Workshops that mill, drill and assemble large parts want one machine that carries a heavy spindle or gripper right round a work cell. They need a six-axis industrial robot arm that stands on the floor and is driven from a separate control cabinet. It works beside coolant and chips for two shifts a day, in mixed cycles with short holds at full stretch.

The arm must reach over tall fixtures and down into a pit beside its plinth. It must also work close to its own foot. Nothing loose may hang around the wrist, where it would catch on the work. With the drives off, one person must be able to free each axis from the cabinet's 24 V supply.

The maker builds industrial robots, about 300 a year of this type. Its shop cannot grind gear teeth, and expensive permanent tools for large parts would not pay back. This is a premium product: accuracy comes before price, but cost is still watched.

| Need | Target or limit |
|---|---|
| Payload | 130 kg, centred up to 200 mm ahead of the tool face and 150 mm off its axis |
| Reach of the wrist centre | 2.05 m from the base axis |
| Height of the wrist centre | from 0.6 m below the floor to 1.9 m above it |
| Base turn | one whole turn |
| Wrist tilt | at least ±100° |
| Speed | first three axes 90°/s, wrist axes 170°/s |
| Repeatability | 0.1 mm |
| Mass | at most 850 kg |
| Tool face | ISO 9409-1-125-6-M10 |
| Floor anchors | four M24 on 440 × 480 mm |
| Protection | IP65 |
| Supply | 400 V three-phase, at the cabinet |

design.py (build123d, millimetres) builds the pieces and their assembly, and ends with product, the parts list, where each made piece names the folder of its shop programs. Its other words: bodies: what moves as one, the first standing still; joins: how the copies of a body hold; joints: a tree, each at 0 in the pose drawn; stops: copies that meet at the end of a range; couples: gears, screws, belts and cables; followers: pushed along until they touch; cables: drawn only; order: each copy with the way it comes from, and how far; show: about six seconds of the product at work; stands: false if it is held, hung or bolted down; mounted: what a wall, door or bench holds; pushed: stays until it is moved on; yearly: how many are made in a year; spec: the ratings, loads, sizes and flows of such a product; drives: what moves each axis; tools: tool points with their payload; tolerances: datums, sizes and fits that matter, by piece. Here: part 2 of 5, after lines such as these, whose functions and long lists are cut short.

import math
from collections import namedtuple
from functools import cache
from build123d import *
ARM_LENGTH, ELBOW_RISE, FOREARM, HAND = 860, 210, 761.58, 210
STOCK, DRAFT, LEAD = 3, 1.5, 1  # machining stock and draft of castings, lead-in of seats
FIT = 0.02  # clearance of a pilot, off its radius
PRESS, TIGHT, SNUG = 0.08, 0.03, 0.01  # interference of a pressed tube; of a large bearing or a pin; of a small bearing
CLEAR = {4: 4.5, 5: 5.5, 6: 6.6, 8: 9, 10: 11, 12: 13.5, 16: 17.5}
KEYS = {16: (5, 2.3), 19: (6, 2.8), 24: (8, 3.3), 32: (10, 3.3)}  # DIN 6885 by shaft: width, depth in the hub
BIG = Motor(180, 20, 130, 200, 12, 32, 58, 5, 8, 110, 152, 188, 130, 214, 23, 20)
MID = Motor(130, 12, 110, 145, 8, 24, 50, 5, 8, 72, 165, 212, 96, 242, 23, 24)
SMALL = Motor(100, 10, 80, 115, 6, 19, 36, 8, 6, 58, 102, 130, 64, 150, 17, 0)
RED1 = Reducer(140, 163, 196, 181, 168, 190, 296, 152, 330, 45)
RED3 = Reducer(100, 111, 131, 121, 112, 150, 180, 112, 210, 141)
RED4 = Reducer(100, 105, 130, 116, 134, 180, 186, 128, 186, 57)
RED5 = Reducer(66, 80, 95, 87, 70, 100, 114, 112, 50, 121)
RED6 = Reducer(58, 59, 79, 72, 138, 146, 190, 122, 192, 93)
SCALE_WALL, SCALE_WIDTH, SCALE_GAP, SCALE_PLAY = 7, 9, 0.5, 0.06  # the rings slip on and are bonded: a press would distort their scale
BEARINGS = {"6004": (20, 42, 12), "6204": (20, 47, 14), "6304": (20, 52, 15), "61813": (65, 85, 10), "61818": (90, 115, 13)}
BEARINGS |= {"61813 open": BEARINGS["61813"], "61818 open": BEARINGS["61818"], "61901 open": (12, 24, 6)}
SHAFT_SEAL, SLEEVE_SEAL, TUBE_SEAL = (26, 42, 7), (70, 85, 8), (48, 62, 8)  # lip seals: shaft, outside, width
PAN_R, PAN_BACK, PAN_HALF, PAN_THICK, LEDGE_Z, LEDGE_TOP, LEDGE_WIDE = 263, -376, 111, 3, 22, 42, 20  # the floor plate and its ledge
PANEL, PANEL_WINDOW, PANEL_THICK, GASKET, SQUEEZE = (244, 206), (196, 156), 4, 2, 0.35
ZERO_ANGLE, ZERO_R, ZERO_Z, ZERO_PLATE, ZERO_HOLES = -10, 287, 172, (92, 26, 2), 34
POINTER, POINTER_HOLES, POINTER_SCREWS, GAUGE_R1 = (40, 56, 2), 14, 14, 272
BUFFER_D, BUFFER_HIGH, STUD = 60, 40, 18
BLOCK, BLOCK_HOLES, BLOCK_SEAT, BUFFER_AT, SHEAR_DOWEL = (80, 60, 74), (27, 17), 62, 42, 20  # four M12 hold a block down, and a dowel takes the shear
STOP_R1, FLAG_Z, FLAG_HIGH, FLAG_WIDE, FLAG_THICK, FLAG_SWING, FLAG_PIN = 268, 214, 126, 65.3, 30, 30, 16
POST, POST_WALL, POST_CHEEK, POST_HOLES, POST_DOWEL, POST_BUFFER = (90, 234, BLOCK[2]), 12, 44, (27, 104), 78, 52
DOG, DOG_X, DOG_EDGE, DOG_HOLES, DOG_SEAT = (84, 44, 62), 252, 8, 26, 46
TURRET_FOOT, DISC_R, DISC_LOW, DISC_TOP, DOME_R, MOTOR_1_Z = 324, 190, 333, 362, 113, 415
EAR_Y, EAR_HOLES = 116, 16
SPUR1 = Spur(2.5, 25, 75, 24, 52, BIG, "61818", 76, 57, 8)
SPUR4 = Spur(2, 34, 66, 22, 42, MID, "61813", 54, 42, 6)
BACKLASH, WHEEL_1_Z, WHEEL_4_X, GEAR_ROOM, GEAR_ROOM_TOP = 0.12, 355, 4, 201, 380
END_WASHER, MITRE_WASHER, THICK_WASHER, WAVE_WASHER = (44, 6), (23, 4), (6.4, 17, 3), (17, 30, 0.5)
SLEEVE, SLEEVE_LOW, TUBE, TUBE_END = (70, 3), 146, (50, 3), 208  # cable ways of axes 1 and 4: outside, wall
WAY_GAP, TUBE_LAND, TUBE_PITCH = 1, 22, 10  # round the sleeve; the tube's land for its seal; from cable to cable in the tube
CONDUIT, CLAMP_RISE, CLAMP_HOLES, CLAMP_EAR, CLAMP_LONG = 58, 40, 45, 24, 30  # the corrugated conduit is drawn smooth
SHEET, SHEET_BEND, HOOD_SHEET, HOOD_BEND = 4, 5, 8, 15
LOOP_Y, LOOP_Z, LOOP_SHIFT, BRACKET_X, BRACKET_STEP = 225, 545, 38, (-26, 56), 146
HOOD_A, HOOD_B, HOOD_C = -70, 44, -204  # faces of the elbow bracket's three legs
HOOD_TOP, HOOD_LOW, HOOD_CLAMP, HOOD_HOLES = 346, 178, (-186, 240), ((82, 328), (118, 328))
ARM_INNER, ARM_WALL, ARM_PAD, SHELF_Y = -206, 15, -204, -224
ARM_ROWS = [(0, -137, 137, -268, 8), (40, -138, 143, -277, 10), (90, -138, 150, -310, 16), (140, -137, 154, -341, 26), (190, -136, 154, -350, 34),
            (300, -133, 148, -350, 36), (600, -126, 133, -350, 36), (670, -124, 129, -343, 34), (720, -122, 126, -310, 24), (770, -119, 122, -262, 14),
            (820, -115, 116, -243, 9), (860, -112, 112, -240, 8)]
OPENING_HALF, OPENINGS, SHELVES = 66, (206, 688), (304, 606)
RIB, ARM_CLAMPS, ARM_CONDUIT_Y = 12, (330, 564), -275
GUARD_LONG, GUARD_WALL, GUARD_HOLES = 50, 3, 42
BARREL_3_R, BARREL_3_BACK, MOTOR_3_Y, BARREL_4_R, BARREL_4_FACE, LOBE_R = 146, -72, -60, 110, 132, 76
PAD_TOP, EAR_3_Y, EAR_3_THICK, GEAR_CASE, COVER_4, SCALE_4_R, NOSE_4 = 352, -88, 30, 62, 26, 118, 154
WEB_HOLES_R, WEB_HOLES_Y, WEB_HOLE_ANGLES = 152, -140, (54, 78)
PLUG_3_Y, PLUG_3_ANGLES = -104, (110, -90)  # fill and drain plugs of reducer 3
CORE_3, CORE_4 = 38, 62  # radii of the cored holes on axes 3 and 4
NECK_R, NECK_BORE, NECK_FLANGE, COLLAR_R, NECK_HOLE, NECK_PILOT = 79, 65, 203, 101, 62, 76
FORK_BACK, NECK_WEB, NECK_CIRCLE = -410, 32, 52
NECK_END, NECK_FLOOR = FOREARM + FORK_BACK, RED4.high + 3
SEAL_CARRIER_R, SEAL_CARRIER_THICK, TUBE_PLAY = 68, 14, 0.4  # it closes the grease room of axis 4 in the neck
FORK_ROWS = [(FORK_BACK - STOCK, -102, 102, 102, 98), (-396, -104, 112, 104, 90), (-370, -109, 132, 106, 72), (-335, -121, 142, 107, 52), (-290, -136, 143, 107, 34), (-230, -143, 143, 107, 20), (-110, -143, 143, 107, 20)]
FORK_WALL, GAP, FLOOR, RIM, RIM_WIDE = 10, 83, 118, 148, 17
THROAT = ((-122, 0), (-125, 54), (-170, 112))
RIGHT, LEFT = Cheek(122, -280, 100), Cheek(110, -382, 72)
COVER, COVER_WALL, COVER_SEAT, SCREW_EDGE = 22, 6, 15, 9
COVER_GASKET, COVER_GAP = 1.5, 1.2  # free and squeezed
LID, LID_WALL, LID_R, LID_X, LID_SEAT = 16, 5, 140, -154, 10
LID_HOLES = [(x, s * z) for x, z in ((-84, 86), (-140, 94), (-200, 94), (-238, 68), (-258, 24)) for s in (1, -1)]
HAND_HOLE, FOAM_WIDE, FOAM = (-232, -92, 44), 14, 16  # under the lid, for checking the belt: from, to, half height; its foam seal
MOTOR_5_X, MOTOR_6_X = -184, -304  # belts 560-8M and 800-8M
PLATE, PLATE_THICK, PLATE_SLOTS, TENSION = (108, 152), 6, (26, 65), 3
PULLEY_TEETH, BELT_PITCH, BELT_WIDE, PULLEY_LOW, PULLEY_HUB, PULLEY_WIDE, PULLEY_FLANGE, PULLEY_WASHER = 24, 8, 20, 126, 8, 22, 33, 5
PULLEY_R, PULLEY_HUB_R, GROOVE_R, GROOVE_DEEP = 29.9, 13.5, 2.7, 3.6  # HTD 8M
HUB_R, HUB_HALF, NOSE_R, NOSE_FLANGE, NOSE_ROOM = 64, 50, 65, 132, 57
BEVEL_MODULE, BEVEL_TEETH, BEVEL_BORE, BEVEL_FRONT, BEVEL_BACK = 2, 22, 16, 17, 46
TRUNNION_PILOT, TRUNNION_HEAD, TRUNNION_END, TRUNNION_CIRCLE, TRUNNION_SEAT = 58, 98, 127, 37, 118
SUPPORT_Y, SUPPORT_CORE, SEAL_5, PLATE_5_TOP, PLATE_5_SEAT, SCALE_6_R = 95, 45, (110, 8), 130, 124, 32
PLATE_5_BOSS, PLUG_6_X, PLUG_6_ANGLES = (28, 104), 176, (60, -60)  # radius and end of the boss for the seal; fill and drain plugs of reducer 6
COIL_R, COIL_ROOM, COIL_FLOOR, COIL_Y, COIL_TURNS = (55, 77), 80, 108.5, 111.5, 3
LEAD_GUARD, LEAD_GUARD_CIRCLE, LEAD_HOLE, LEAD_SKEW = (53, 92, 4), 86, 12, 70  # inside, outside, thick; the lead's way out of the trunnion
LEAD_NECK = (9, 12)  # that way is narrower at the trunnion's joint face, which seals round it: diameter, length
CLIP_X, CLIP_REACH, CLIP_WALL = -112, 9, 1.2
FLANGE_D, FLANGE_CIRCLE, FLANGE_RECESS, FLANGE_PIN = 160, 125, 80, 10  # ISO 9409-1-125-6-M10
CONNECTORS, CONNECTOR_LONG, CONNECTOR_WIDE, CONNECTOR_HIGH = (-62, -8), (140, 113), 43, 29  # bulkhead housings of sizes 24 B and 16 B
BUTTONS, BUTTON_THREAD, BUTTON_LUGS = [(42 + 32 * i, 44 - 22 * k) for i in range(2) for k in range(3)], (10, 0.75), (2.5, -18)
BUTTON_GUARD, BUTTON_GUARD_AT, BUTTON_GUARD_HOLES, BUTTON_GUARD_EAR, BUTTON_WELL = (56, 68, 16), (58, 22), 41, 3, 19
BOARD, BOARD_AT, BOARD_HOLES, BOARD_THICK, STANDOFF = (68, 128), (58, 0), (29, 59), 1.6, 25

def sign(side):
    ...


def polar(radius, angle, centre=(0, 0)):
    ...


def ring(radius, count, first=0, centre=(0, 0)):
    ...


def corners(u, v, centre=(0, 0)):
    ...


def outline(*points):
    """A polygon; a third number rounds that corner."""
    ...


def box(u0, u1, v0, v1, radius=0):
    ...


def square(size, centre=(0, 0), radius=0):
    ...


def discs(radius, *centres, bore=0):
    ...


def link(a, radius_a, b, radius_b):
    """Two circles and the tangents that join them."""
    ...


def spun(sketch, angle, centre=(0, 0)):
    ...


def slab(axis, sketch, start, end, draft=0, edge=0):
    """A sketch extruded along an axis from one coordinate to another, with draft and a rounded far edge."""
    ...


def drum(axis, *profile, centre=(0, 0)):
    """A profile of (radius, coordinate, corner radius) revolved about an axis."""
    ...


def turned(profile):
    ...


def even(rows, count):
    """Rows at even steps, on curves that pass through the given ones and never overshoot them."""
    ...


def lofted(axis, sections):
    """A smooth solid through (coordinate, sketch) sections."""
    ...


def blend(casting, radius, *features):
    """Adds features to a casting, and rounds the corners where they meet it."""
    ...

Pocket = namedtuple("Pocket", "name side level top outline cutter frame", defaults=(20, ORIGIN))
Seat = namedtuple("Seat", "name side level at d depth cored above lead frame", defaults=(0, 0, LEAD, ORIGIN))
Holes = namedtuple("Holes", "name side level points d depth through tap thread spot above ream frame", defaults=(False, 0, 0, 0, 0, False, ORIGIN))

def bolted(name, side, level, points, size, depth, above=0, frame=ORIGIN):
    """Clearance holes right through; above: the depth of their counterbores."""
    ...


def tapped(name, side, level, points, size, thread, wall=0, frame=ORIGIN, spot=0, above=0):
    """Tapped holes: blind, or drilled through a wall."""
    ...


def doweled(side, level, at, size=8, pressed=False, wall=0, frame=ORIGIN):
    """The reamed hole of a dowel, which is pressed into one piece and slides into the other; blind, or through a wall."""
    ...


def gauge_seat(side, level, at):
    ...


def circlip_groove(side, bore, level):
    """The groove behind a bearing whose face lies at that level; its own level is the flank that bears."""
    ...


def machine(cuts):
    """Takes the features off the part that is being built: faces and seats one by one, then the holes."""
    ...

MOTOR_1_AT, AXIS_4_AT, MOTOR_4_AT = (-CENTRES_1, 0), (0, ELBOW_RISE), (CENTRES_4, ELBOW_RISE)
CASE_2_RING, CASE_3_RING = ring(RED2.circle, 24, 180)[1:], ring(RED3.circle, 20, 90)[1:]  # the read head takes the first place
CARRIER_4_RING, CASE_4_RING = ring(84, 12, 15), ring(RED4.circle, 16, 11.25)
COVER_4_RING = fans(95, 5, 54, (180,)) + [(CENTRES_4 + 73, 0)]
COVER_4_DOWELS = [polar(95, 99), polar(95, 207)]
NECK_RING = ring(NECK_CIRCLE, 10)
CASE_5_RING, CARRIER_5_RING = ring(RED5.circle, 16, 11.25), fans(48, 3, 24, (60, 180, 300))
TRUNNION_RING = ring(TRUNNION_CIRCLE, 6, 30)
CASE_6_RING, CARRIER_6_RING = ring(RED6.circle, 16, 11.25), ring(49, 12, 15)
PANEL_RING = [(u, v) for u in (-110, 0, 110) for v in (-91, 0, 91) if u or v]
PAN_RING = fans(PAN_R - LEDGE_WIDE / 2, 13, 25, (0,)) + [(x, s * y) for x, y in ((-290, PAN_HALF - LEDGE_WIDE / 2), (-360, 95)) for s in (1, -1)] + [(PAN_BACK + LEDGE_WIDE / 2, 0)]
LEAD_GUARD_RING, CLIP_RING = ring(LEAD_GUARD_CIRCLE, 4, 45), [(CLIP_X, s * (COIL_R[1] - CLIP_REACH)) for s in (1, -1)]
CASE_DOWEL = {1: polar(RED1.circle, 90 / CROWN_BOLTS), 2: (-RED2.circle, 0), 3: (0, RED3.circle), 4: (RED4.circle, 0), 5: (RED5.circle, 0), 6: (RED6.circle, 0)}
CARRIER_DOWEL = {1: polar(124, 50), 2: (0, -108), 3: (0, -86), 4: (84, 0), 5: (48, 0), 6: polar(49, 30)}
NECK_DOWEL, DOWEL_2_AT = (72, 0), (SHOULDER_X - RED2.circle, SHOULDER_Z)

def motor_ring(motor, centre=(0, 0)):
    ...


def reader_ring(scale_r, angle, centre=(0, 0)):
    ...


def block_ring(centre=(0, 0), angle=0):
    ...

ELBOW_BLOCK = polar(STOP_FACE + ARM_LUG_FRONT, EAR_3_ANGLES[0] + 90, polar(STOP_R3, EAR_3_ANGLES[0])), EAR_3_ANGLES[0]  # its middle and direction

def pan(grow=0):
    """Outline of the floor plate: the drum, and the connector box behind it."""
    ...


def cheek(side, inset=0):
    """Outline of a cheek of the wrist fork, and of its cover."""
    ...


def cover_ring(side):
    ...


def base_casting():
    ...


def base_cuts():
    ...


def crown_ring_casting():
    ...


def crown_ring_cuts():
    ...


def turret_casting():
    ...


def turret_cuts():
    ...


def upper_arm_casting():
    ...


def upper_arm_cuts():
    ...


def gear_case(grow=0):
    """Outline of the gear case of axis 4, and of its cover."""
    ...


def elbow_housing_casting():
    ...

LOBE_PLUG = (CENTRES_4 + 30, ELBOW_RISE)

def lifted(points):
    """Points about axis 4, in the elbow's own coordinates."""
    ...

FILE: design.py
@cache
def elbow_housing_cuts():
    with BuildSketch() as front:
        add(discs(BARREL_4_R + 20, AXIS_4_AT))
        add(box(HOOD_A - 16, 48, 280, PAD_TOP + 12, 11))
        add(discs(50, AXIS_4_AT), mode=Mode.SUBTRACT)
    with BuildSketch() as back:
        add(gear_case(8))
        add(discs(62, AXIS_4_AT), mode=Mode.SUBTRACT)
    centre, angle = ELBOW_BLOCK
    return [
        Pocket("reducer 3 face", "-Y", -RED3.seat, -RED3.seat - STOCK, discs(RED3.flange + 8, bore=RED3.spigot - 14)),
        Seat("reducer 3 bore", "-Y", -RED3.seat, (0, 0), 2 * RED3.spigot, RED3.seat - RED3.low + 2, 2 * (RED3.spigot - STOCK - 1)),
        Pocket("bracket face", "-Y", HOOD_A, HOOD_A - STOCK, box(30, 150, 308, PAD_TOP + 14, 11)),
        Pocket("motor 3 face", "+Y", MOTOR_3_Y, MOTOR_3_Y + STOCK, square(BIG.square + 10, radius=12)),
        Seat("motor 3 pilot", "+Y", MOTOR_3_Y, (0, 0), BIG.pilot, 5, 2 * CORE_3),
        Pocket("front face", "+X", BARREL_4_FACE, BARREL_4_FACE + STOCK, front.sketch),
        Seat("carrier recess", "+X", BARREL_4_FACE, AXIS_4_AT, 2 * RED4.carrier, BARREL_4_FACE - RED4.back, 2 * CORE_4),
        Pocket("cover face", "-X", 0, -STOCK, back.sketch),
        tapped("reducer 3 screws", "-Y", -RED3.seat, CASE_3_RING, 10, 23),
        tapped("bracket screws", "-Y", HOOD_A, HOOD_HOLES, 8, 20),
        tapped("motor 3 screws", "+Y", MOTOR_3_Y, motor_ring(BIG), 12, 23),
        tapped("carrier screws", "+X", RED4.back, lifted(CARRIER_4_RING), 10, 25),
        tapped("read head screws", "+X", BARREL_4_FACE, reader_ring(SCALE_4_R, 90, AXIS_4_AT), 4, 11),
        tapped("cover screws", "-X", 0, lifted(COVER_4_RING[:-1]), 8, 16),
        tapped("cover screw of the lobe", "-X", 0, lifted(COVER_4_RING[-1:]), 8, 16, GEAR_CASE),
        tapped("grease plug", "+X", GEAR_CASE, [LOBE_PLUG], 10, 14, GEAR_CASE - 42),
        *(tapped("plugs of reducer 3", "+X", BARREL_3_R - 0.5, [(PLUG_3_Y, 0)], 10, 14, BARREL_3_R - RED3.spigot + 6, Rot(0, -angle, 0)) for angle in PLUG_3_ANGLES),
        Holes("dowel holes", "-X", 0, lifted(COVER_4_DOWELS), 8 - TIGHT, 10, ream=True),
        doweled("-Y", -RED3.seat, CASE_DOWEL[3], pressed=True), doweled("+X", RED4.back, *lifted([CARRIER_DOWEL[4]]), pressed=True),
        gauge_seat("+Y", BARREL_3_BACK, (0, -RED3.circle)), gauge_seat("+Z", PAD_TOP, (100, 0)),
        tapped("holes for a user's fittings", "-Y", WEB_HOLES_Y, [polar(WEB_HOLES_R, a) for a in WEB_HOLE_ANGLES], 8, 14, spot=18, above=9),
        Pocket("stop block pad", "-Y", EAR_3_Y, EAR_3_Y - 12, spun(box(-BLOCK[0] / 2 - 4, BLOCK[0] / 2 + 14, -BLOCK[1] / 2 - 6, BLOCK[1] / 2 + 14, 11), angle, centre)),
        tapped("stop block screws", "-Y", EAR_3_Y, block_ring(centre, angle), 12, 21, EAR_3_THICK), doweled("-Y", EAR_3_Y, centre, SHEAR_DOWEL, True)]


def neck_profile(stock=0):
    """The neck along its axis; with stock, as cast."""
    back, end, inner = RED4.seat - stock, NECK_END + stock, NECK_END - NECK_WEB - stock
    outside = [(RED4.flange, back), (RED4.flange, NECK_FLANGE + 2, 3), (NECK_R, NECK_FLANGE + 2, 14), (NECK_R, NECK_END - 17, 10), (COLLAR_R, NECK_END - 14, 5), (COLLAR_R, end)]
    return outside + [(NECK_PILOT / 2 + stock, end, 3), (NECK_PILOT / 2 + stock, end + 4), (NECK_HOLE / 2, end + 4), (NECK_HOLE / 2, inner), (NECK_BORE, inner, 2), (NECK_BORE, NECK_FLOOR - stock), (RED4.spigot - stock, NECK_FLOOR - stock, 3), (RED4.spigot - stock, back)]


@cache
def neck_casting():
    return drum("Z", *neck_profile(STOCK))


SEAL_CARRIER_END = NECK_FLOOR + SEAL_CARRIER_THICK
NECK_BORES = [(RED4.spigot, RED4.seat, LEAD), (RED4.spigot, NECK_FLOOR), (SEAL_CARRIER_R, NECK_FLOOR, LEAD), (SEAL_CARRIER_R, SEAL_CARRIER_END), (NECK_BORE - 1, SEAL_CARRIER_END)]
NECK_BACK_CUT = [(0, RED4.seat - 9), (RED4.flange + 5, RED4.seat - 9), (RED4.flange + 5, RED4.seat), *NECK_BORES, (0, SEAL_CARRIER_END)]
NECK_FRONT_CUT = [(0, NECK_END + 9), (0, NECK_END + 4), (NECK_PILOT / 2 - FIT, NECK_END + 4, LEAD), (NECK_PILOT / 2 - FIT, NECK_END), (COLLAR_R + 5, NECK_END), (COLLAR_R + 5, NECK_END + 9)]


@cache
def neck_cuts():
    return [bolted("reducer screws", "+Z", NECK_FLANGE, CASE_4_RING, 10, NECK_FLANGE - RED4.seat, 3),
            bolted("fork screws", "-Z", NECK_END - NECK_WEB, NECK_RING, 12, NECK_WEB, STOCK + 1),
            doweled("-Z", RED4.seat, CASE_DOWEL[4]), doweled("+Z", NECK_END, NECK_DOWEL), gauge_seat("+Y", RED4.flange, (0, (RED4.seat + NECK_FLANGE) / 2))]


def fork_body(wall=0):
    """The wrist body ahead of the neck; with a wall, the room for its two motors."""
    rows = even(FORK_ROWS, 16)[bool(wall):]
    return lofted("X", [(x + 8 * (wall and x == rows[0][0]), box(right + wall, left - wall, wall - high, high - wall, radius - wall)) for x, right, left, high, radius in rows])


def throat(back=0):
    """The gap between the cheeks, in which the tilt housing swings."""
    (x0, _), (x1, z1), (x2, z2) = THROAT
    return outline((x2 - back, z2), (x1 - back, z1 - back / 3, 14), (x0 - back, 0, 200), (x1 - back, back / 3 - z1, 14), (x2 - back, -z2), (x2 - back - 20, -140), (160, -140), (160, 140), (x2 - back - 20, 140))


def fork_room():
    with BuildPart() as room:
        add(fork_body(FORK_WALL))
        add(slab("Y", box(-500, 0, -150, 150), 12 - FLOOR, FLOOR - 12), mode=Mode.INTERSECT)
        add(slab("Y", throat(9), -160, 160), mode=Mode.SUBTRACT)
        add(slab("Y", square((SMALL.square + 2 + TENSION, SMALL.square + 3), (MOTOR_5_X - TENSION / 2 + 1, 0), 10), -FLOOR - 10, 20 - FLOOR))
        add(slab("Y", square((SMALL.square + 2 + TENSION, SMALL.square + 3), (MOTOR_6_X + TENSION / 2 - 1, 0), 10), FLOOR + 10, FLOOR - 20))
        add(slab("Y", discs(17, FORK_PORT, (FORK_PORT[0], -FORK_PORT[1])), FLOOR + 10, FLOOR - 20))
        add(slab("X", discs(NECK_HOLE / 2), FORK_BACK - 10, FORK_BACK + 40))
    return room.part


FORK_PORT = (-200, 62)  # the read heads' leads pass here from the left cheek
LEAD_GUARD_Y = FLOOR - LEAD_GUARD[2]
THROAT_PLUGS = ((-18, 0), (18, 0))  # for draining and leak testing the motor room


@cache
def wrist_fork_casting():
    with BuildPart() as fork:
        add(fork_body())
        add(slab("Y", throat(), -GAP - 20, GAP + 20), mode=Mode.SUBTRACT)
        for s, side in ((-1, RIGHT), (1, LEFT)):
            add(slab("Y", cheek(side), s * (RIM + STOCK), s * GAP, 0, 9))
            add(slab("Y", cheek(side, RIM_WIDE + 1.6), s * (RIM + STOCK), s * (FLOOR + STOCK), 2, 3), mode=Mode.SUBTRACT)
        add(fork_room(), mode=Mode.SUBTRACT)
        add(slab("Y", discs(RED5.spigot - STOCK), -GAP + 1, -RIM), mode=Mode.SUBTRACT)
        add(slab("Y", discs(SUPPORT_CORE), GAP - 1, RIM), mode=Mode.SUBTRACT)
    return fork.part


def plate_ring(x):
    return corners(*PLATE_SLOTS, (x, 0))


@cache
def wrist_fork_cuts():
    _, outside, wide = BEARINGS["61818"]
    cuts = [Pocket("neck face", "-X", FORK_BACK, FORK_BACK - STOCK, square(2 * COLLAR_R + 20, radius=90)),
            Seat("neck pilot", "-X", FORK_BACK, (0, 0), NECK_PILOT, 5, NECK_HOLE),
            tapped("neck screws", "-X", FORK_BACK, NECK_RING, 12, 29, 29),
            doweled("-X", FORK_BACK, NECK_DOWEL, pressed=True), gauge_seat("+Z", LEFT.radius, (0, RED5.seat)),
            tapped("plugs", "+X", THROAT[0][0], THROAT_PLUGS, 10, 11, 11)]
    for side, shape, x in (("-Y", RIGHT, MOTOR_5_X), ("+Y", LEFT, MOTOR_6_X)):
        s = sign(side)
        with BuildSketch() as rim:
            add(cheek(shape, -1))
            add(cheek(shape, RIM_WIDE + 1), mode=Mode.SUBTRACT)
        cuts += [Pocket("cover face", side, s * RIM, s * (RIM + STOCK), rim.sketch),
                 Pocket("floor of the belt room", side, s * FLOOR, s * (RIM + STOCK), cheek(shape, RIM_WIDE)),
                 tapped("cover screws", side, s * RIM, cover_ring(shape), 5, 12),
                 tapped("motor plate screws", side, s * FLOOR, plate_ring(x), 6, 12, 12)]
    return cuts + [
        Seat("reducer flange seat", "-Y", -FLOOR, (0, 0), 2 * RED5.flange, FLOOR - RED5.seat, 2 * (RED5.spigot - STOCK), lead=0.5),
        Seat("reducer bore", "-Y", -RED5.seat, (0, 0), 2 * RED5.spigot, RED5.seat - GAP + 1, 2 * (RED5.spigot - STOCK)),
        tapped("reducer screws", "-Y", -RED5.seat, CASE_5_RING, 8, RED5.seat - GAP, RED5.seat - GAP),
        doweled("-Y", -RED5.seat, CASE_DOWEL[5], 6, True),
        Seat("recess of the lead guard", "+Y", FLOOR, (0, 0), 2 * LEAD_GUARD[1] + 0.6, LEAD_GUARD[2], 2 * SUPPORT_CORE, lead=0),
        Seat("room of the spiral", "+Y", LEAD_GUARD_Y, (0, 0), 2 * COIL_ROOM, LEAD_GUARD_Y - COIL_FLOOR, 2 * SUPPORT_CORE, lead=0),
        Pocket("groove of the lead", "+Y", COIL_FLOOR, FLOOR, link((-10, 6 - COIL_ROOM), 6, (CLIP_X + 24, 6 - COIL_ROOM), 6), 10),
        Seat("bearing seat", "+Y", COIL_FLOOR, (0, 0), outside - TIGHT, COIL_FLOOR - SUPPORT_Y + 1, 2 * SUPPORT_CORE),
        Seat("seal seat", "+Y", SUPPORT_Y - 1, (0, 0), SEAL_5[0], SEAL_5[1], 2 * SUPPORT_CORE, lead=0.5),
        Seat("trunnion clearance", "+Y", SUPPORT_Y - 1 - SEAL_5[1], (0, 0), 96, 4, 2 * SUPPORT_CORE, lead=0),
        tapped("lead guard screws", "+Y", LEAD_GUARD_Y, LEAD_GUARD_RING, 4, 10), tapped("clip screws", "+Y", FLOOR, CLIP_RING, 4, 10)]


def cover_shell(side):
    """A side cover with its joint face on z = 0."""
    with BuildPart() as cover:
        add(slab("Z", cheek(side), -2, COVER, 3, 5))
        add(slab("Z", cheek(side, RIM_WIDE), -2, COVER - COVER_WALL, 3, 4), mode=Mode.SUBTRACT)
    return cover.part


def hand_hole(grow=0):
    start, end, half = HAND_HOLE
    return box(start - grow, end + grow, -half - grow, half + grow, 20 + grow)


@cache
def right_cover_casting():
    with BuildPart() as cover:
        add(cover_shell(RIGHT))
        add(slab("Z", discs(13), COVER - 1, COVER + 4, 10, 2))
        add(slab("Z", discs(7), COVER + 4, COVER + 1, 10), mode=Mode.SUBTRACT)
        add(slab("Z", discs(9, *LID_HOLES), COVER - 2, 4, 3, 2))
        add(slab("Z", hand_hole(), COVER - COVER_WALL - 1, COVER + 1, 3), mode=Mode.SUBTRACT)
    return cover.part


@cache
def left_cover_casting():
    with BuildPart() as cover:
        add(cover_shell(LEFT))
        blend(cover, 5, slab("Z", link((-10, 0), 24, (-236, 0), 62), COVER - 1, COVER + 8, 12, 4))
        add(slab("Z", link((-10, 0), 17, (-236, 0), 55), COVER - COVER_WALL - 1, COVER + 2, 12, 3), mode=Mode.SUBTRACT)
    return cover.part


def joint_face(side, level=0):
    with BuildSketch() as rim:
        add(cheek(side, -1))
        add(cheek(side, RIM_WIDE + 1), mode=Mode.SUBTRACT)
    return Pocket("joint face", "-Z", level, level - 2, rim.sketch)


@cache
def right_cover_cuts():
    return [joint_face(RIGHT), bolted("edge screws", "+Z", COVER_SEAT, cover_ring(RIGHT), 5, COVER_SEAT + 2, COVER - COVER_SEAT + 1), tapped("lid screws", "+Z", COVER, LID_HOLES, 5, 12)]


@cache
def left_cover_cuts():
    return [joint_face(LEFT), bolted("edge screws", "+Z", COVER_SEAT, cover_ring(LEFT), 5, COVER_SEAT + 2, COVER - COVER_SEAT + 1)]


def lid_outline(inset):
    with BuildSketch() as sketch:
        add(cheek(RIGHT, 7 + inset))
        add(discs(LID_R - inset, (LID_X, 0)), mode=Mode.INTERSECT)
        fillet(sketch.vertices().sort_by(Axis.X)[-2:], 24 - inset)
    return sketch.sketch


@cache
def belt_lid_casting():
    with BuildPart() as lid:
        add(slab("Z", lid_outline(0), 0, LID, 14, 8))
        add(slab("Z", lid_outline(9), 0, LID - LID_WALL, 14, 3), mode=Mode.SUBTRACT)
        add(slab("Z", discs(10, *LID_HOLES), LID - 3, 0, 3))
    return lid.part


@cache
def belt_lid_cuts():
    return [bolted("lid screws", "+Z", LID_SEAT, LID_HOLES, 5, LID_SEAT, LID - LID_SEAT + 1)]


@cache
def tilt_housing_casting():
    side, front = HUB_HALF + STOCK, RED6.seat + STOCK
    with BuildPart() as tilt:
        add(drum("Y", (0, -side), (HUB_R, -side), (HUB_R + 2, -20, 100), (HUB_R + 2, 20, 100), (HUB_R, side), (0, side)))
        blend(tilt, 8, drum("X", (0, 0), (HUB_HALF - 4, 0), (HUB_HALF - 1, 62, 40), (NOSE_R, 106, 24), (NOSE_R, NOSE_FLANGE - 2, 2), (FLANGE_D / 2, NOSE_FLANGE - 2, 2), (FLANGE_D / 2, front), (0, front)))
        add(slab("X", box(20, HUB_HALF + 1, -14, 14, 8), 30, 100))
        add(drum("X", (0, -28), (27, -28, 8), (27, 36, 4), (21, 40), (21, 72), (34, 80, 4), (NOSE_ROOM - STOCK, 110, 8), (NOSE_ROOM - STOCK, front + 5), (0, front + 5)), mode=Mode.SUBTRACT)
        add(slab("Y", discs(TRUNNION_PILOT / 2 - STOCK), side + 5, -26, 0, 6), mode=Mode.SUBTRACT)
    return tilt.part


TILT_GROOVE = circlip_groove("+X", BEARINGS["6304"][1], BEVEL_BACK + BEARINGS["6304"][2])


@cache
def tilt_housing_cuts():
    _, outside, wide = BEARINGS["6304"]
    return [
        Pocket("reducer 6 face", "+X", RED6.seat, RED6.seat + STOCK, discs(RED6.flange + 6, bore=NOSE_ROOM - 14)),
        Seat("reducer 6 bore", "+X", RED6.seat, (0, 0), 2 * RED6.spigot, RED6.seat - RED6.low + 1, 2 * (NOSE_ROOM - STOCK)),
        Seat("encoder room", "+X", RED6.low - 1, (0, 0), 2 * NOSE_ROOM, 19, 2 * (NOSE_ROOM - STOCK), lead=0),
        Seat("mouth of the bearing seat", "+X", 86, (0, 0), 72, 14, 42, lead=0),
        Seat("bearing seat", "+X", 72, (0, 0), outside + FIT, 72 - BEVEL_BACK, 42),
        Seat("gear room", "+X", BEVEL_BACK, (0, 0), outside - 4, 11, 42, lead=0),
        TILT_GROOVE,
        Pocket("carrier face", "-Y", -HUB_HALF, -HUB_HALF - 8, discs(RED5.carrier + 6)),
        Seat("carrier pilot", "-Y", -HUB_HALF, (0, 0), 60, 5),
        Pocket("trunnion face", "+Y", HUB_HALF, HUB_HALF + 8, discs(RED5.carrier + 6, bore=16)),
        Seat("trunnion bore", "+Y", HUB_HALF, (0, 0), TRUNNION_PILOT, 36, TRUNNION_PILOT - 2 * STOCK),
        bolted("reducer 6 screws", "+X", RED6.seat, CASE_6_RING, 6, RED6.seat - NOSE_FLANGE + 2),
        tapped("carrier screws", "-Y", -HUB_HALF, CARRIER_5_RING, 10, 21),
        tapped("trunnion screws", "+Y", HUB_HALF, TRUNNION_RING, 6, 14),
        doweled("-Y", -HUB_HALF, CARRIER_DOWEL[5], 6, True), doweled("+X", RED6.seat, CASE_DOWEL[6], 6, True),
        gauge_seat("+Z", HUB_R + 2, (0, 20)), gauge_seat("+Z", FLANGE_D / 2, ((NOSE_FLANGE + RED6.seat) / 2, 0)),
        *(tapped("plugs of the mitre gears", side, sign(side) * (HUB_R + 1.5), [(0, 0)], 10, 14, HUB_R - 22) for side in ("+Z", "-Z")),
        Holes("way of the read head's lead", "+X", 96, [(TRUNNION_CIRCLE, 0)], 14, 63, above=16),
        Holes("way into the trunnion", "+Y", HUB_HALF, [(TRUNNION_CIRCLE, 0)], LEAD_NECK[0], 13),
        Pocket("back of the flange", "+X", NOSE_FLANGE, NOSE_FLANGE - 4, discs(RED6.flange + 6, bore=NOSE_R + 1))]


@cache
def gear_cover_casting():
    with BuildPart() as cover:
        add(slab("X", gear_case(), STOCK - 1, -COVER_4 - STOCK + 1, DRAFT, 3))
        add([slab("X", discs(radius, at), 5, -COVER_4 - 5) for radius, at in ((20, AXIS_4_AT), (36, MOTOR_4_AT))], mode=Mode.SUBTRACT)
    return cover.part


@cache
def gear_cover_cuts():
    _, outside, wide = BEARINGS[SPUR4.bearing]
    return [Pocket("joint face", "+X", 0, STOCK - 1, gear_case(6)),
            Seat("bearing seat", "+X", 0, AXIS_4_AT, outside + FIT, wide, 40),
            Seat("bearing relief", "+X", -wide, AXIS_4_AT, outside - 8, 2, 40, lead=0),
            Seat("tube bore", "+X", -wide - 2, AXIS_4_AT, TUBE[0] - 1, COVER_4 - wide - 1.5, 40),
            Pocket("motor face", "-X", -COVER_4, 1 - COVER_4 - STOCK, gear_case(6)),
            Seat("motor pilot", "-X", -COVER_4, MOTOR_4_AT, MID.pilot, 5, 72),
            Seat("pinion room", "-X", 5 - COVER_4, MOTOR_4_AT, 78, COVER_4 - 5 + STOCK, 72, lead=0),
            bolted("cover screws", "-X", 9 - COVER_4, lifted(COVER_4_RING), 8, COVER_4 - 9 + STOCK, 9 + STOCK),
            tapped("motor screws", "-X", -COVER_4, motor_ring(MID, MOTOR_4_AT), 8, 16),
            tapped("grease plug", "-X", -COVER_4, [COVER_PLUG], 10, 14, COVER_4 + STOCK),
            Holes("dowel holes", "+X", 0, lifted(COVER_4_DOWELS), 8.02, 12, ream=True)]


COVER_PLUG = polar(62, 135, AXIS_4_AT)


def finished(casting, cuts):
    with BuildPart() as part:
        add(casting)
        machine(cuts)
    return part.part

def make_base():
    return finished(base_casting(), base_cuts())


def make_crown_ring():
    return finished(crown_ring_casting(), crown_ring_cuts())


def make_turret():
    return finished(turret_casting(), turret_cuts())


def make_upper_arm():
    return finished(upper_arm_casting(), upper_arm_cuts())


def make_elbow_housing():
    return finished(elbow_housing_casting(), elbow_housing_cuts())


def make_gear_cover():
    return finished(gear_cover_casting(), gear_cover_cuts())


def make_neck():
    with BuildPart() as neck:
        add(neck_casting())
        add([turned(NECK_BACK_CUT), turned(NECK_FRONT_CUT)], mode=Mode.SUBTRACT)
        machine(neck_cuts())
    return neck.part


def make_wrist_fork():
    return finished(wrist_fork_casting(), wrist_fork_cuts())


def make_right_cover():
    return finished(right_cover_casting(), right_cover_cuts())


def make_left_cover():
    return finished(left_cover_casting(), left_cover_cuts())


def make_belt_lid():
    return finished(belt_lid_casting(), belt_lid_cuts())


def make_tilt_housing():
    return finished(tilt_housing_casting(), tilt_housing_cuts())

def way_profile(section, length, seat, land=None):
    """A cable way of stock tube; its upper end is turned down for a press fit. land: diameter and length of a seal's land at the other end."""
    outer, inner = section[0] / 2, section[0] / 2 - section[1]
    fit = outer - 0.5 + PRESS / 2
    low = [(inner, 0, 0.5), (land[0] / 2, 0, 0.8), (land[0] / 2, land[1]), (outer, land[1])] if land else [(inner, 0, 0.8), (outer, 0, 0.8)]
    return [*low, (outer, length - seat), (fit, length - seat), (fit, length, 0.5), (inner, length, 0.8)]


SLEEVE_SHOULDER, SLEEVE_TOP = GEAR_ROOM_TOP + BEARINGS[SPUR1.bearing][2] + 2, MOTOR_1_Z - 2
SLEEVE_PROFILE = way_profile(SLEEVE, SLEEVE_TOP - SLEEVE_LOW, SLEEVE_TOP - SLEEVE_SHOULDER)
TUBE_PROFILE = way_profile(TUBE, TUBE_END + COVER_4, COVER_4 - BEARINGS[SPUR4.bearing][2] - 2, (TUBE_SEAL[0], TUBE_LAND))
SEAL_CARRIER_PROFILE = [((TUBE_SEAL[0] + TUBE_PLAY) / 2, NECK_FLOOR, LEAD), (SEAL_CARRIER_R + PRESS / 2, NECK_FLOOR, 0.5), (SEAL_CARRIER_R + PRESS / 2, SEAL_CARRIER_END, LEAD), (TUBE_SEAL[1] / 2, SEAL_CARRIER_END, 0.5),
                        (TUBE_SEAL[1] / 2, SEAL_CARRIER_END - TUBE_SEAL[2]), ((TUBE_SEAL[0] + TUBE_PLAY) / 2, SEAL_CARRIER_END - TUBE_SEAL[2])]


def make_cable_sleeve():
    return finished(turned(SLEEVE_PROFILE), [])


def make_cable_tube():
    return finished(turned(TUBE_PROFILE), [])


def make_seal_carrier():
    return finished(turned(SEAL_CARRIER_PROFILE), [])


# The flanks are hobbed and hardened
def tooth_gaps(module, teeth, backlash=BACKLASH, angle=20):
    """The gaps that a hob leaves in a spur gear; a tooth stands on +x."""
    pitch, alpha = module * teeth / 2, math.radians(angle)
    base, root, tip = pitch * math.cos(alpha), pitch - 1.25 * module, pitch + 1.2 * module
    involute = lambda r: math.tan(math.acos(min(base / r, 1))) - math.acos(min(base / r, 1))
    half = lambda r: math.degrees((math.pi * module + 2 * backlash) / (4 * pitch) - involute(pitch) + involute(r))
    start = max(base, root + 0.3 * module)
    radii = [start + (tip - start) * (k / 5) ** 1.5 for k in range(6)]
    foot = half(start) - math.degrees(0.16 * module / root)
    with BuildSketch() as gap:
        with BuildLine():
            for s in (1, -1):
                Spline(*[polar(r, s * half(r)) for r in radii])
                Line(polar(start, s * half(start)), polar(root, s * foot))
            Line(polar(root, foot), polar(root, -foot))
            Line(polar(tip, half(tip)), polar(tip, -half(tip)))
        make_face()
    return [spun(gap.sketch, 360 * (k + 0.5) / teeth) for k in range(teeth)]


def keyway(shaft, low, high, play=0):
    wide, deep = KEYS[shaft]
    return slab("Z", box(0, shaft / 2 + deep - play, -wide / 2, wide / 2), low, high)


def pinion_length(spur):
    return spur.motor.shaft_length + 3 - spur.motor.shoulder


def pinion_profile(spur, grind=0):
    bore, tip, length = spur.motor.shaft / 2 - grind, spur.module * (spur.pinion + 2) / 2, pinion_length(spur)
    return [(bore, 0, 0.5), (tip, 0, 1), (tip, spur.wide + 2, 1), (spur.hub / 2, spur.wide + 2), (spur.hub / 2, length, 1), (bore, length, 1)]


def wheel_profile(spur, grind=0):
    bore, tip = BEARINGS[spur.bearing][0] / 2 - grind, spur.module * (spur.wheel + 2) / 2
    return [(bore, 0, 1), (tip, 0, 1), (tip, spur.wide, 1), (bore, spur.wide, 1)]


def wheel_cuts(spur):
    return [bolted("screws", "+Z", 15, ring(spur.circle, 6), spur.screw, 15, spur.wide - 15)]


def pinion(spur):
    with BuildPart() as gear:
        add(turned(pinion_profile(spur)))
        extrude([gap.face() for gap in tooth_gaps(spur.module, spur.pinion)], spur.wide + 2, dir=(0, 0, 1), mode=Mode.SUBTRACT)
        add(keyway(spur.motor.shaft, 0, pinion_length(spur)), mode=Mode.SUBTRACT)
    return gear.part


def wheel(spur):
    with BuildPart() as gear:
        add(turned(wheel_profile(spur)))
        extrude([gap.face() for gap in tooth_gaps(spur.module, spur.wheel)], spur.wide, dir=(0, 0, 1), mode=Mode.SUBTRACT)
        machine(wheel_cuts(spur))
    return gear.part


def make_pinion_1():
    return pinion(SPUR1)


def make_pinion_4():
    return pinion(SPUR4)


def make_centre_wheel_1():
    return wheel(SPUR1)


def make_centre_wheel_4():
    return wheel(SPUR4)


def washer_profile(diameter, thick, screw):
    """An end washer, countersunk for an ISO 10642 screw."""
    hole, sink = CLEAR[screw] / 2, 1.12 * screw
    return [(hole, 0), (diameter / 2, 0, 0.5), (diameter / 2, thick, 1), (sink, thick), (hole, thick - sink + hole)]


END_WASHER_PROFILE, MITRE_WASHER_PROFILE, PULLEY_WASHER_PROFILE = washer_profile(*END_WASHER, 8), washer_profile(*MITRE_WASHER, 6), washer_profile(2 * PULLEY_FLANGE, PULLEY_WASHER, 6)


def make_end_washer():
    return finished(turned(END_WASHER_PROFILE), [])


def make_mitre_washer():
    return finished(turned(MITRE_WASHER_PROFILE), [])


def make_pulley_washer():
    return finished(turned(PULLEY_WASHER_PROFILE), [])


PULLEY_LONG = PULLEY_HUB + PULLEY_WIDE
PULLEY_PROFILE = [(SMALL.shaft / 2, 0, 0.5), (PULLEY_HUB_R, 0, 0.3), (PULLEY_HUB_R, PULLEY_HUB - 2), (PULLEY_FLANGE, PULLEY_HUB - 2, 0.3), (PULLEY_FLANGE, PULLEY_HUB, 0.3),
                  (PULLEY_R, PULLEY_HUB), (PULLEY_R, PULLEY_LONG, 0.3), (SMALL.shaft / 2, PULLEY_LONG, 0.5)]
GROOVE_ROOT = PULLEY_R - GROOVE_DEEP + GROOVE_R


def make_pulley():
    groove = link((GROOVE_ROOT, 0), GROOVE_R, (PULLEY_FLANGE + 4, 0), GROOVE_R)
    with BuildPart() as pulley:
        add(turned(PULLEY_PROFILE))
        add([slab("Z", spun(groove, 360 * k / PULLEY_TEETH), PULLEY_HUB, PULLEY_LONG) for k in range(PULLEY_TEETH)], mode=Mode.SUBTRACT)
        add(keyway(SMALL.shaft, 0, PULLEY_LONG), mode=Mode.SUBTRACT)
    return pulley.part


PLATE_BORE, TRUNNION_BORE = ((BEARINGS[size][1] - SNUG) / 2 for size in ("6004", "6204"))
BEARING_PLATE_PROFILE = [(PLATE_BORE, PLATE_5_BOSS[1], 0.5), (*PLATE_5_BOSS, 0.5), (PLATE_5_BOSS[0], RED5.high), (RED5.flange - FIT, RED5.high, 0.5), (RED5.flange - FIT, PLATE_5_TOP, 1),
                         (18.5, PLATE_5_TOP, 0.5), (18.5, PULLEY_LOW), (PLATE_BORE, PULLEY_LOW)]
PLATE_PLUGS, PLATE_GROOVE = ring(62, 2, 90), circlip_groove("-Z", BEARINGS["6004"][1], RED5.high)
BEARING_PLATE_CUTS = [Holes("reducer screws", "+Z", PLATE_5_SEAT, CASE_5_RING, CLEAR[8], PLATE_5_SEAT - RED5.high, True, spot=14, above=PLATE_5_TOP - PLATE_5_SEAT),
                      tapped("grease plugs", "+Z", PLATE_5_TOP, PLATE_PLUGS, 10, PLATE_5_TOP - RED5.high, PLATE_5_TOP - RED5.high), PLATE_GROOVE]


def make_bearing_plate():
    return finished(turned(BEARING_PLATE_PROFILE), BEARING_PLATE_CUTS)


INNER_SEAT, OUTER_SEAT = BEVEL_BACK + BEARINGS["6204"][2], PULLEY_LOW - BEARINGS["6204"][2]
TRUNNION_R, SHAFT_R = (BEARINGS["61818"][0] - FIT) / 2, (BEARINGS["6204"][0] + SNUG) / 2  # seats of the inner rings: g5, so that the far support floats, and k5
SEAL_6_Y, LEAD_EXIT = OUTER_SEAT - SHAFT_SEAL[2] - 2, Pos(TRUNNION_CIRCLE, 0, COIL_Y) * Rot(0, 0, LEAD_SKEW)
SUPPORT_TOP, SCALE_5_Y = SUPPORT_Y + BEARINGS["61818"][2], TRUNNION_END - SCALE_WIDTH + 0.5
TRUNNION_PROFILE = [(TRUNNION_BORE, HUB_HALF - 5, 0.5), (TRUNNION_PILOT / 2 - FIT, HUB_HALF - 5, 0.5), (TRUNNION_PILOT / 2 - FIT, HUB_HALF), (TRUNNION_R, HUB_HALF, 1.5), (TRUNNION_R, SUPPORT_TOP),
                    (TRUNNION_HEAD / 2, SUPPORT_TOP), (TRUNNION_HEAD / 2, LEAD_GUARD_Y + 1), (TRUNNION_HEAD / 2 + 3, LEAD_GUARD_Y + 1, 0.5), (TRUNNION_HEAD / 2 + 3, SCALE_5_Y, 0.5),
                    (TRUNNION_HEAD / 2, SCALE_5_Y), (TRUNNION_HEAD / 2, TRUNNION_END, 0.5), (TRUNNION_BORE, TRUNNION_END, 0.5), (TRUNNION_BORE, OUTER_SEAT - 0.1),
                    (SHAFT_SEAL[1] / 2, OUTER_SEAT - 0.1, 0.5), (SHAFT_SEAL[1] / 2, SEAL_6_Y), (19, SEAL_6_Y), (19, INNER_SEAT + 0.1), (TRUNNION_BORE, INNER_SEAT + 0.1)]
TRUNNION_CUTS = [bolted("screws", "+Z", TRUNNION_SEAT, TRUNNION_RING, 6, TRUNNION_SEAT - HUB_HALF, TRUNNION_END - TRUNNION_SEAT),
                 Holes("way of the read head's lead", "+Z", TRUNNION_END, [(TRUNNION_CIRCLE, 0)], LEAD_HOLE, TRUNNION_END - HUB_HALF - LEAD_NECK[1]),
                 Holes("way through the joint face", "+Z", HUB_HALF + LEAD_NECK[1], [(TRUNNION_CIRCLE, 0)], *LEAD_NECK, True),
                 Holes("way out to the spiral", "+X", 26, [(0, 0)], 2 * (COIL_Y - COIL_FLOOR), 26, frame=LEAD_EXIT)]


def make_trunnion():
    return finished(turned(TRUNNION_PROFILE), TRUNNION_CUTS)


SHAFT_START, SHAFT_END = BEVEL_FRONT + 2, FLOOR + SMALL.shaft_length
CROSS_SHAFT_PROFILE = [(0, SHAFT_START), (BEVEL_BORE / 2 - FIT / 2, SHAFT_START, 0.5), (BEVEL_BORE / 2 - FIT / 2, BEVEL_BACK + 0.5), (SHAFT_R, BEVEL_BACK + 0.5, 0.5), (SHAFT_R, INNER_SEAT), (SHAFT_SEAL[0] / 2, INNER_SEAT, 0.8),
                       (SHAFT_SEAL[0] / 2, OUTER_SEAT, 0.3), (SHAFT_R, OUTER_SEAT), (SHAFT_R, PULLEY_LOW - 0.5), (SMALL.shaft / 2 - FIT / 2, PULLEY_LOW - 0.5), (SMALL.shaft / 2 - FIT / 2, SHAFT_END, 0.5), (0, SHAFT_END)]
KEY_LONG = 18
SHAFT_KEYS = ((BEVEL_BORE, (SHAFT_START + BEVEL_BACK) / 2 + 1), (SMALL.shaft, (PULLEY_LOW + SHAFT_END) / 2))


def key_outline(shaft, middle=0):
    r = KEYS[shaft][0] / 2
    return link((0, middle - KEY_LONG / 2 + r), r, (0, middle + KEY_LONG / 2 - r), r)


def key_floor(shaft):
    return shaft / 2 - KEYS[shaft][0] / 2 - 0.5


def key_seat(shaft, middle):
    return Pocket("key seat", "+X", key_floor(shaft), shaft / 2, key_outline(shaft, middle), 4)


@cache
def cross_shaft_cuts():
    return [*(key_seat(*key) for key in SHAFT_KEYS),
            tapped("end screw", "-Z", SHAFT_START, [(0, 0)], 6, 17), tapped("end screw", "+Z", SHAFT_END, [(0, 0)], 6, 17)]


def make_cross_shaft():
    return finished(turned(CROSS_SHAFT_PROFILE), cross_shaft_cuts())


TOOL_FLANGE_PROFILE = [(0, RED6.out + 4.5), (30, RED6.out + 4.5), (30, RED6.out, LEAD), (FLANGE_D / 2 - FIT, RED6.out, LEAD), (FLANGE_D / 2 - FIT, HAND, LEAD),
                       (FLANGE_RECESS / 2, HAND, 0.5), (FLANGE_RECESS / 2, HAND - 8), (0, HAND - 8)]
TOOL_FLANGE_CUTS = [Holes("carrier screws", "+Z", HAND - 9, CARRIER_6_RING, CLEAR[8], HAND - 9 - RED6.out, True, spot=14, above=9),
                    tapped("tool screws", "+Z", HAND, ring(FLANGE_CIRCLE / 2, 6, 0), 10, HAND - RED6.out, HAND - RED6.out),
                    Holes("pin hole", "+Z", HAND, [polar(FLANGE_CIRCLE / 2, 90)], FLANGE_PIN, 12, ream=True),
                    doweled("+Z", HAND, CARRIER_DOWEL[6], 6, True, HAND - RED6.out)]


def make_tool_flange():
    return finished(turned(TOOL_FLANGE_PROFILE), TOOL_FLANGE_CUTS)


# ================================================================ stops
STOP_BLOCK_CUTS = [bolted("screws", "+Z", BLOCK_SEAT, block_ring(), 12, BLOCK_SEAT, BLOCK[2] - BLOCK_SEAT), doweled("-Z", 0, (0, 0), SHEAR_DOWEL),
                   *(tapped("buffer stud", side, sign(side) * BLOCK[1] / 2, [(0, BUFFER_AT)], 10, STUD + 2) for side in ("+Y", "-Y"))]


def make_stop_block():
    with BuildPart() as block:
        with BuildSketch():
            Rectangle(*BLOCK[:2])
        extrude(amount=BLOCK[2])
        machine(STOP_BLOCK_CUTS)
    return block.part


POINTER_RING = [(s * POINTER_HOLES, POINTER_SCREWS) for s in (1, -1)]
STOP_DOG_CUTS = [bolted("screws", "+Z", DOG_SEAT, [(s * DOG_HOLES, 0) for s in (1, -1)], 16, DOG_SEAT, DOG[2] - DOG_SEAT), doweled("-Z", 0, (0, 0), SHEAR_DOWEL),
                 tapped("pointer screws", "+X", DOG[0] / 2, POINTER_RING, 4, 10)]


def make_stop_dog():
    with BuildPart() as dog:
        with BuildSketch():
            Rectangle(*DOG[:2])
        extrude(amount=DOG[2])
        fillet(dog.edges().filter_by(Axis.X).group_by(Axis.Z)[-1], DOG_EDGE)
        machine(STOP_DOG_CUTS)
    return dog.part


PIVOT, HORN_FACE, POST_SLOT = FLAG_Z - RED1.seat, FLAG_THICK / 2 + BUFFER_HIGH, POST[0] - 2 * POST_WALL
HORNS = [Rot(0, 0, turn) * Pos(0, 0, PIVOT) * Rot(-FLAG_SWING, 0, 0) for turn in (0, 180)]  # z runs along the flag at each end of its swing
FLAG_POST_CUTS = [Pocket("slot", "+Z", 4, POST_CHEEK, square((POST_SLOT, 60), radius=11)),
                  bolted("screws", "+Z", BLOCK_SEAT, corners(*POST_HOLES), 12, BLOCK_SEAT, POST[2] - BLOCK_SEAT), doweled("-Z", 0, (0, POST_DOWEL), SHEAR_DOWEL),
                  Holes("pin hole", "+X", POST[0] / 2, [(0, PIVOT)], FLAG_PIN - TIGHT, POST[0], True, ream=True),
                  *(tapped("buffer stud", "-Y", HORN_FACE, [(0, POST_BUFFER)], 10, STUD + 2, frame=horn) for horn in HORNS)]


def between_horns(low, high):
    swing = math.radians(FLAG_SWING)
    half = lambda z: (HORN_FACE + (z - PIVOT) * math.sin(swing)) / math.cos(swing)
    return outline((half(low), low), (half(high), high), (-half(high), high), (-half(low), low))


def flag_post_casting(stock=0):
    """Two horns that carry the buffers, tied by two cheeks that carry the pin."""
    with BuildPart() as post:
        add(slab("Z", square(POST[:2], radius=6), -stock, POST[2], 0, 3))
        add(slab("X", between_horns(POST_CHEEK, POST[2] + 1), -POST[0], POST[0]), mode=Mode.SUBTRACT)
        add(slab("X", between_horns(-STOCK - 1, POST[2] + 1), -POST_SLOT / 2 - 2, POST_SLOT / 2 + 2), mode=Mode.SUBTRACT)
        add([slab("X", discs(17, (0, PIVOT)), s * (POST_SLOT / 2 + 3), s * (POST_SLOT / 2 - STOCK)) for s in (1, -1)])
    return post.part


def make_flag_post():
    return finished(flag_post_casting(), FLAG_POST_CUTS)


def flag_outline():
    return link((0, 0), FLAG_THICK / 2, (0, FLAG_HIGH - FLAG_THICK / 2), FLAG_THICK / 2)


STOP_FLAG_CUTS = [Holes("pin hole", "+Z", FLAG_WIDE, [(0, 0)], FLAG_PIN + 0.1, FLAG_WIDE, True, ream=True)]


def make_stop_flag():
    with BuildPart() as flag:
        extrude(flag_outline(), FLAG_WIDE, dir=(0, 0, 1))
        machine(STOP_FLAG_CUTS)
    return flag.part


# ================================================================ sheet metal and plastics
def pierced(sketch, *holes):
    """A sketch less round holes, given as (diameter, points), and other sketches."""
    with BuildSketch() as face:
        add(sketch)
        for hole in holes:
            add(discs(hole[0] / 2, *hole[1]) if isinstance(hole, tuple) else hole, mode=Mode.SUBTRACT)
    return face.sketch


def flat(sketch, thick, cuts=()):
    with BuildPart() as sheet:
        extrude(sketch, thick, dir=(0, 0, 1))
        machine(cuts)
    return sheet.part


def connector_cut(long):
    return CONNECTOR_WIDE - 8, long - 27


def connector_holes(long, u=0):
    return corners(16, long / 2 - 5, (u, 0))


def connector_ring():
    return [p for u, long in zip(CONNECTORS, CONNECTOR_LONG) for p in connector_holes(long, u)]


STANDOFF_RING, STANDOFF_HOLE, BUTTON_HOLE = corners(*BOARD_HOLES, BOARD_AT), 7.1, BUTTON_THREAD[0] + 0.3
BUTTON_GUARD_RING = ring(BUTTON_GUARD_HOLES, 2, 90, BUTTON_GUARD_AT)
PANEL_CUTS = [tapped("connector and guard screws", "+Z", PANEL_THICK, connector_ring() + BUTTON_GUARD_RING, 4, PANEL_THICK, PANEL_THICK)]
LEAD_GUARD_CUTS = [tapped("read head screws", "+Z", LEAD_GUARD[2], reader_ring(TRUNNION_HEAD / 2, -90), 4, LEAD_GUARD[2], LEAD_GUARD[2])]


def panel_outline():
    return pierced(square(PANEL, radius=10), (CLEAR[6], PANEL_RING), (BUTTON_HOLE, BUTTONS), (STANDOFF_HOLE, STANDOFF_RING), *(square(connector_cut(long), (u, 0), 3) for u, long in zip(CONNECTORS, CONNECTOR_LONG)))


def gasket_outline():
    return pierced(square(PANEL, radius=10), (CLEAR[6], PANEL_RING), square(PANEL_WINDOW, radius=14))


def floor_plate_outline():
    return pierced(pan(), (CLEAR[6], PAN_RING))


def floor_gasket_outline():
    return pierced(floor_plate_outline(), pan(-LEDGE_WIDE))


def lead_guard_outline():
    return pierced(discs(LEAD_GUARD[1], bore=LEAD_GUARD[0]), (CLEAR[4], LEAD_GUARD_RING))


def zero_pointer_outline():
    half, long = POINTER[0] / 2, POINTER[1]
    return pierced(outline((-half, 4, 3), (half, 4, 3), (half, long - 8, 3), (0, long + 4, 1), (-half, long - 8, 3)), (CLEAR[4], POINTER_RING))


def cover_gasket_outline(side):
    return pierced(cheek(side), (CLEAR[5], cover_ring(side)), cheek(side, RIM_WIDE))


def lid_seal_outline():
    return pierced(hand_hole(FOAM_WIDE + 1), hand_hole(1))


def zero_plate_outline():
    return pierced(square(ZERO_PLATE[:2], radius=3), (CLEAR[6], [(s * ZERO_HOLES, 0) for s in (1, -1)]))


def motor_plate_outline():
    u, v = PLATE[0] / 2, PLATE[1] / 2
    edge = outline(*[(a * x, b * y, 4) for a, b, way in ((1, 1, 1), (-1, 1, -1), (-1, -1, 1), (1, -1, -1)) for x, y in ((u, v - 26), (u - 16, v))[::way]])
    slots = [link((x - TENSION, y), CLEAR[6] / 2, (x + TENSION, y), CLEAR[6] / 2) for x, y in plate_ring(0)]
    return pierced(edge, (SMALL.pilot + 0.4, [(0, 0)]), (CLEAR[6], motor_ring(SMALL)), *slots)


def make_connector_panel():
    return flat(panel_outline(), PANEL_THICK, PANEL_CUTS)


def make_panel_gasket():
    return flat(gasket_outline(), GASKET)


def make_floor_plate():
    return flat(floor_plate_outline(), PAN_THICK)


def make_floor_gasket():
    return flat(floor_gasket_outline(), GASKET)


def make_lead_guard():
    return flat(lead_guard_outline(), LEAD_GUARD[2], LEAD_GUARD_CUTS)


def make_zero_pointer():
    return flat(zero_pointer_outline(), POINTER[2])


def make_button_guard():
    ears, wells = ring(BUTTON_GUARD_HOLES, 2, 90), [(u - BUTTON_GUARD_AT[0], v - BUTTON_GUARD_AT[1]) for u, v in BUTTONS]
    with BuildPart() as guard:
        add(slab("Z", square(BUTTON_GUARD[:2], radius=12), 0, BUTTON_GUARD[2], 0, 1))
        add(slab("Z", link(ears[0], 7, ears[1], 7), 0, BUTTON_GUARD_EAR))
        add(slab("Z", discs(BUTTON_WELL / 2, *wells), 0, BUTTON_GUARD[2]), mode=Mode.SUBTRACT)
        machine([bolted("screws", "+Z", BUTTON_GUARD_EAR, ears, 4, BUTTON_GUARD_EAR)])
    return guard.part


def make_right_gasket():
    return flat(cover_gasket_outline(RIGHT), COVER_GASKET)


def make_left_gasket():
    return flat(cover_gasket_outline(LEFT), COVER_GASKET)


def make_lid_seal():
    return flat(lid_seal_outline(), FOAM)


def make_zero_plate():
    return flat(zero_plate_outline(), ZERO_PLATE[2])


def make_motor_plate():
    return flat(motor_plate_outline(), PLATE_THICK)


def make_brake_release_board():
    return flat(pierced(square(BOARD, radius=2), (4.3, corners(*BOARD_HOLES))), BOARD_THICK)


BRACKET_FOOT, BRACKET_END, BRACKET_RISE = EAR_Y - 18, LOOP_Y + CLAMP_HOLES + 16, LOOP_Z - CLAMP_RISE - MOTOR_1_Z
BRACKET_FOOT_HOLES, BRACKET_CLAMP_HOLES = [(s * EAR_HOLES, -EAR_Y) for s in (1, -1)], [(LOOP_SHIFT, s * CLAMP_HOLES - LOOP_Y) for s in (1, -1)]


def make_conduit_bracket():
    inner, outer = SHEET_BEND, SHEET_BEND + SHEET
    section = outline((-BRACKET_FOOT, 0), (-BRACKET_FOOT, SHEET), (-BRACKET_STEP, SHEET, inner), (-BRACKET_STEP, BRACKET_RISE, outer), (-BRACKET_END, BRACKET_RISE),
                      (-BRACKET_END, BRACKET_RISE - SHEET), (-BRACKET_STEP - SHEET, BRACKET_RISE - SHEET, inner), (-BRACKET_STEP - SHEET, 0, outer))
    with BuildPart() as bracket:
        add(slab("X", section, *BRACKET_X))
        machine([bolted("foot screws", "+Z", SHEET, BRACKET_FOOT_HOLES, 8, SHEET), bolted("clamp screws", "+Z", BRACKET_RISE, BRACKET_CLAMP_HOLES, 8, SHEET)])
    return bracket.part


HOOD_FRONT, HOOD_TAIL, HOOD_STRIP, HOOD_WAIST = 136, -210, 310, -114
HOOD_SIDE = [(-20, HOOD_TOP, 20), (-150, 300, 20), (HOOD_TAIL, 300, 6), (HOOD_TAIL, HOOD_LOW, 6)]  # from the bend round to the lower edge
HOOD_WEB = [(HOOD_A - 28, HOOD_STRIP), (HOOD_WAIST, 252, 40), (HOOD_WAIST, ELBOW_RISE, 20), (HOOD_WAIST - 20, HOOD_LOW)]
HOOD_EYE = (2, 280)  # for a user's fittings
HOOD_CLAMP_HOLES = [(HOOD_CLAMP[0], HOOD_CLAMP[1] + s * CLAMP_HOLES) for s in (1, -1)]


def make_elbow_bracket():
    thick, inner, outer = HOOD_SHEET, HOOD_BEND, HOOD_BEND + HOOD_SHEET
    plan = outline((HOOD_FRONT, HOOD_A), (HOOD_B - thick, HOOD_A, outer), (HOOD_B - thick, HOOD_C + thick, inner), (HOOD_TAIL, HOOD_C + thick), (HOOD_TAIL, HOOD_C),
                   (HOOD_B, HOOD_C, outer), (HOOD_B, HOOD_A - thick, inner), (HOOD_FRONT, HOOD_A - thick))
    with BuildPart() as bracket:
        add(slab("Z", plan, HOOD_LOW, HOOD_TOP))
        add(slab("Y", outline((HOOD_FRONT, HOOD_TOP), *HOOD_SIDE, (HOOD_FRONT, HOOD_LOW)), HOOD_A + 1, HOOD_C - 1), mode=Mode.INTERSECT)
        add(slab("X", outline((0, HOOD_STRIP), *HOOD_WEB, (0, HOOD_LOW)), HOOD_B - 2 * thick, HOOD_FRONT + 1), mode=Mode.SUBTRACT)
        machine([bolted("foot screws", "-Y", HOOD_A - thick, HOOD_HOLES, 8, thick), bolted("clamp screws", "-Y", HOOD_C, [*HOOD_CLAMP_HOLES, HOOD_EYE], 8, thick)])
    return bracket.part


GUARD_R, GUARD_HIGH, GUARD_DRAFT = OPENING_HALF - 1.5, SHELF_Y - ARM_ROWS[5][3] - 1, 1


def guard_cup(wall=0):
    """The outside of a guard, from its rim down; with a wall, its inside."""
    return slab("Z", link((0, 0), GUARD_R - wall, (0, -200), GUARD_R - wall), GUARD_HIGH, wall, GUARD_DRAFT, 5 - wall)


def guard_window():
    return slab("Y", discs(CONDUIT / 2 + 10, (0, SHELF_Y - ARM_CONDUIT_Y + 4)), 0, GUARD_R + 20)


def make_conduit_guard():
    """The black liner of an opening in the upper arm."""
    side = outline((-GUARD_LONG, 0), (GUARD_R + 1, 0), (GUARD_R + 1, GUARD_HIGH), (0, GUARD_HIGH, 40), (2 - GUARD_LONG, GUARD_HIGH - 28, 10))
    with BuildPart() as guard:
        add(guard_cup())
        add([guard_cup(GUARD_WALL), guard_window()], mode=Mode.SUBTRACT)
        add(slab("X", side, -GUARD_R - 1, GUARD_R + 1), mode=Mode.INTERSECT)
        machine([bolted("screws", "+Z", GUARD_WALL, [(s * GUARD_HOLES, 0) for s in (1, -1)], 6, GUARD_WALL)])
    return guard.part


# ================================================================ bought: fasteners, bearings, seals
def hexagon(across):
    return outline(*ring(across / math.sqrt(3), 6))
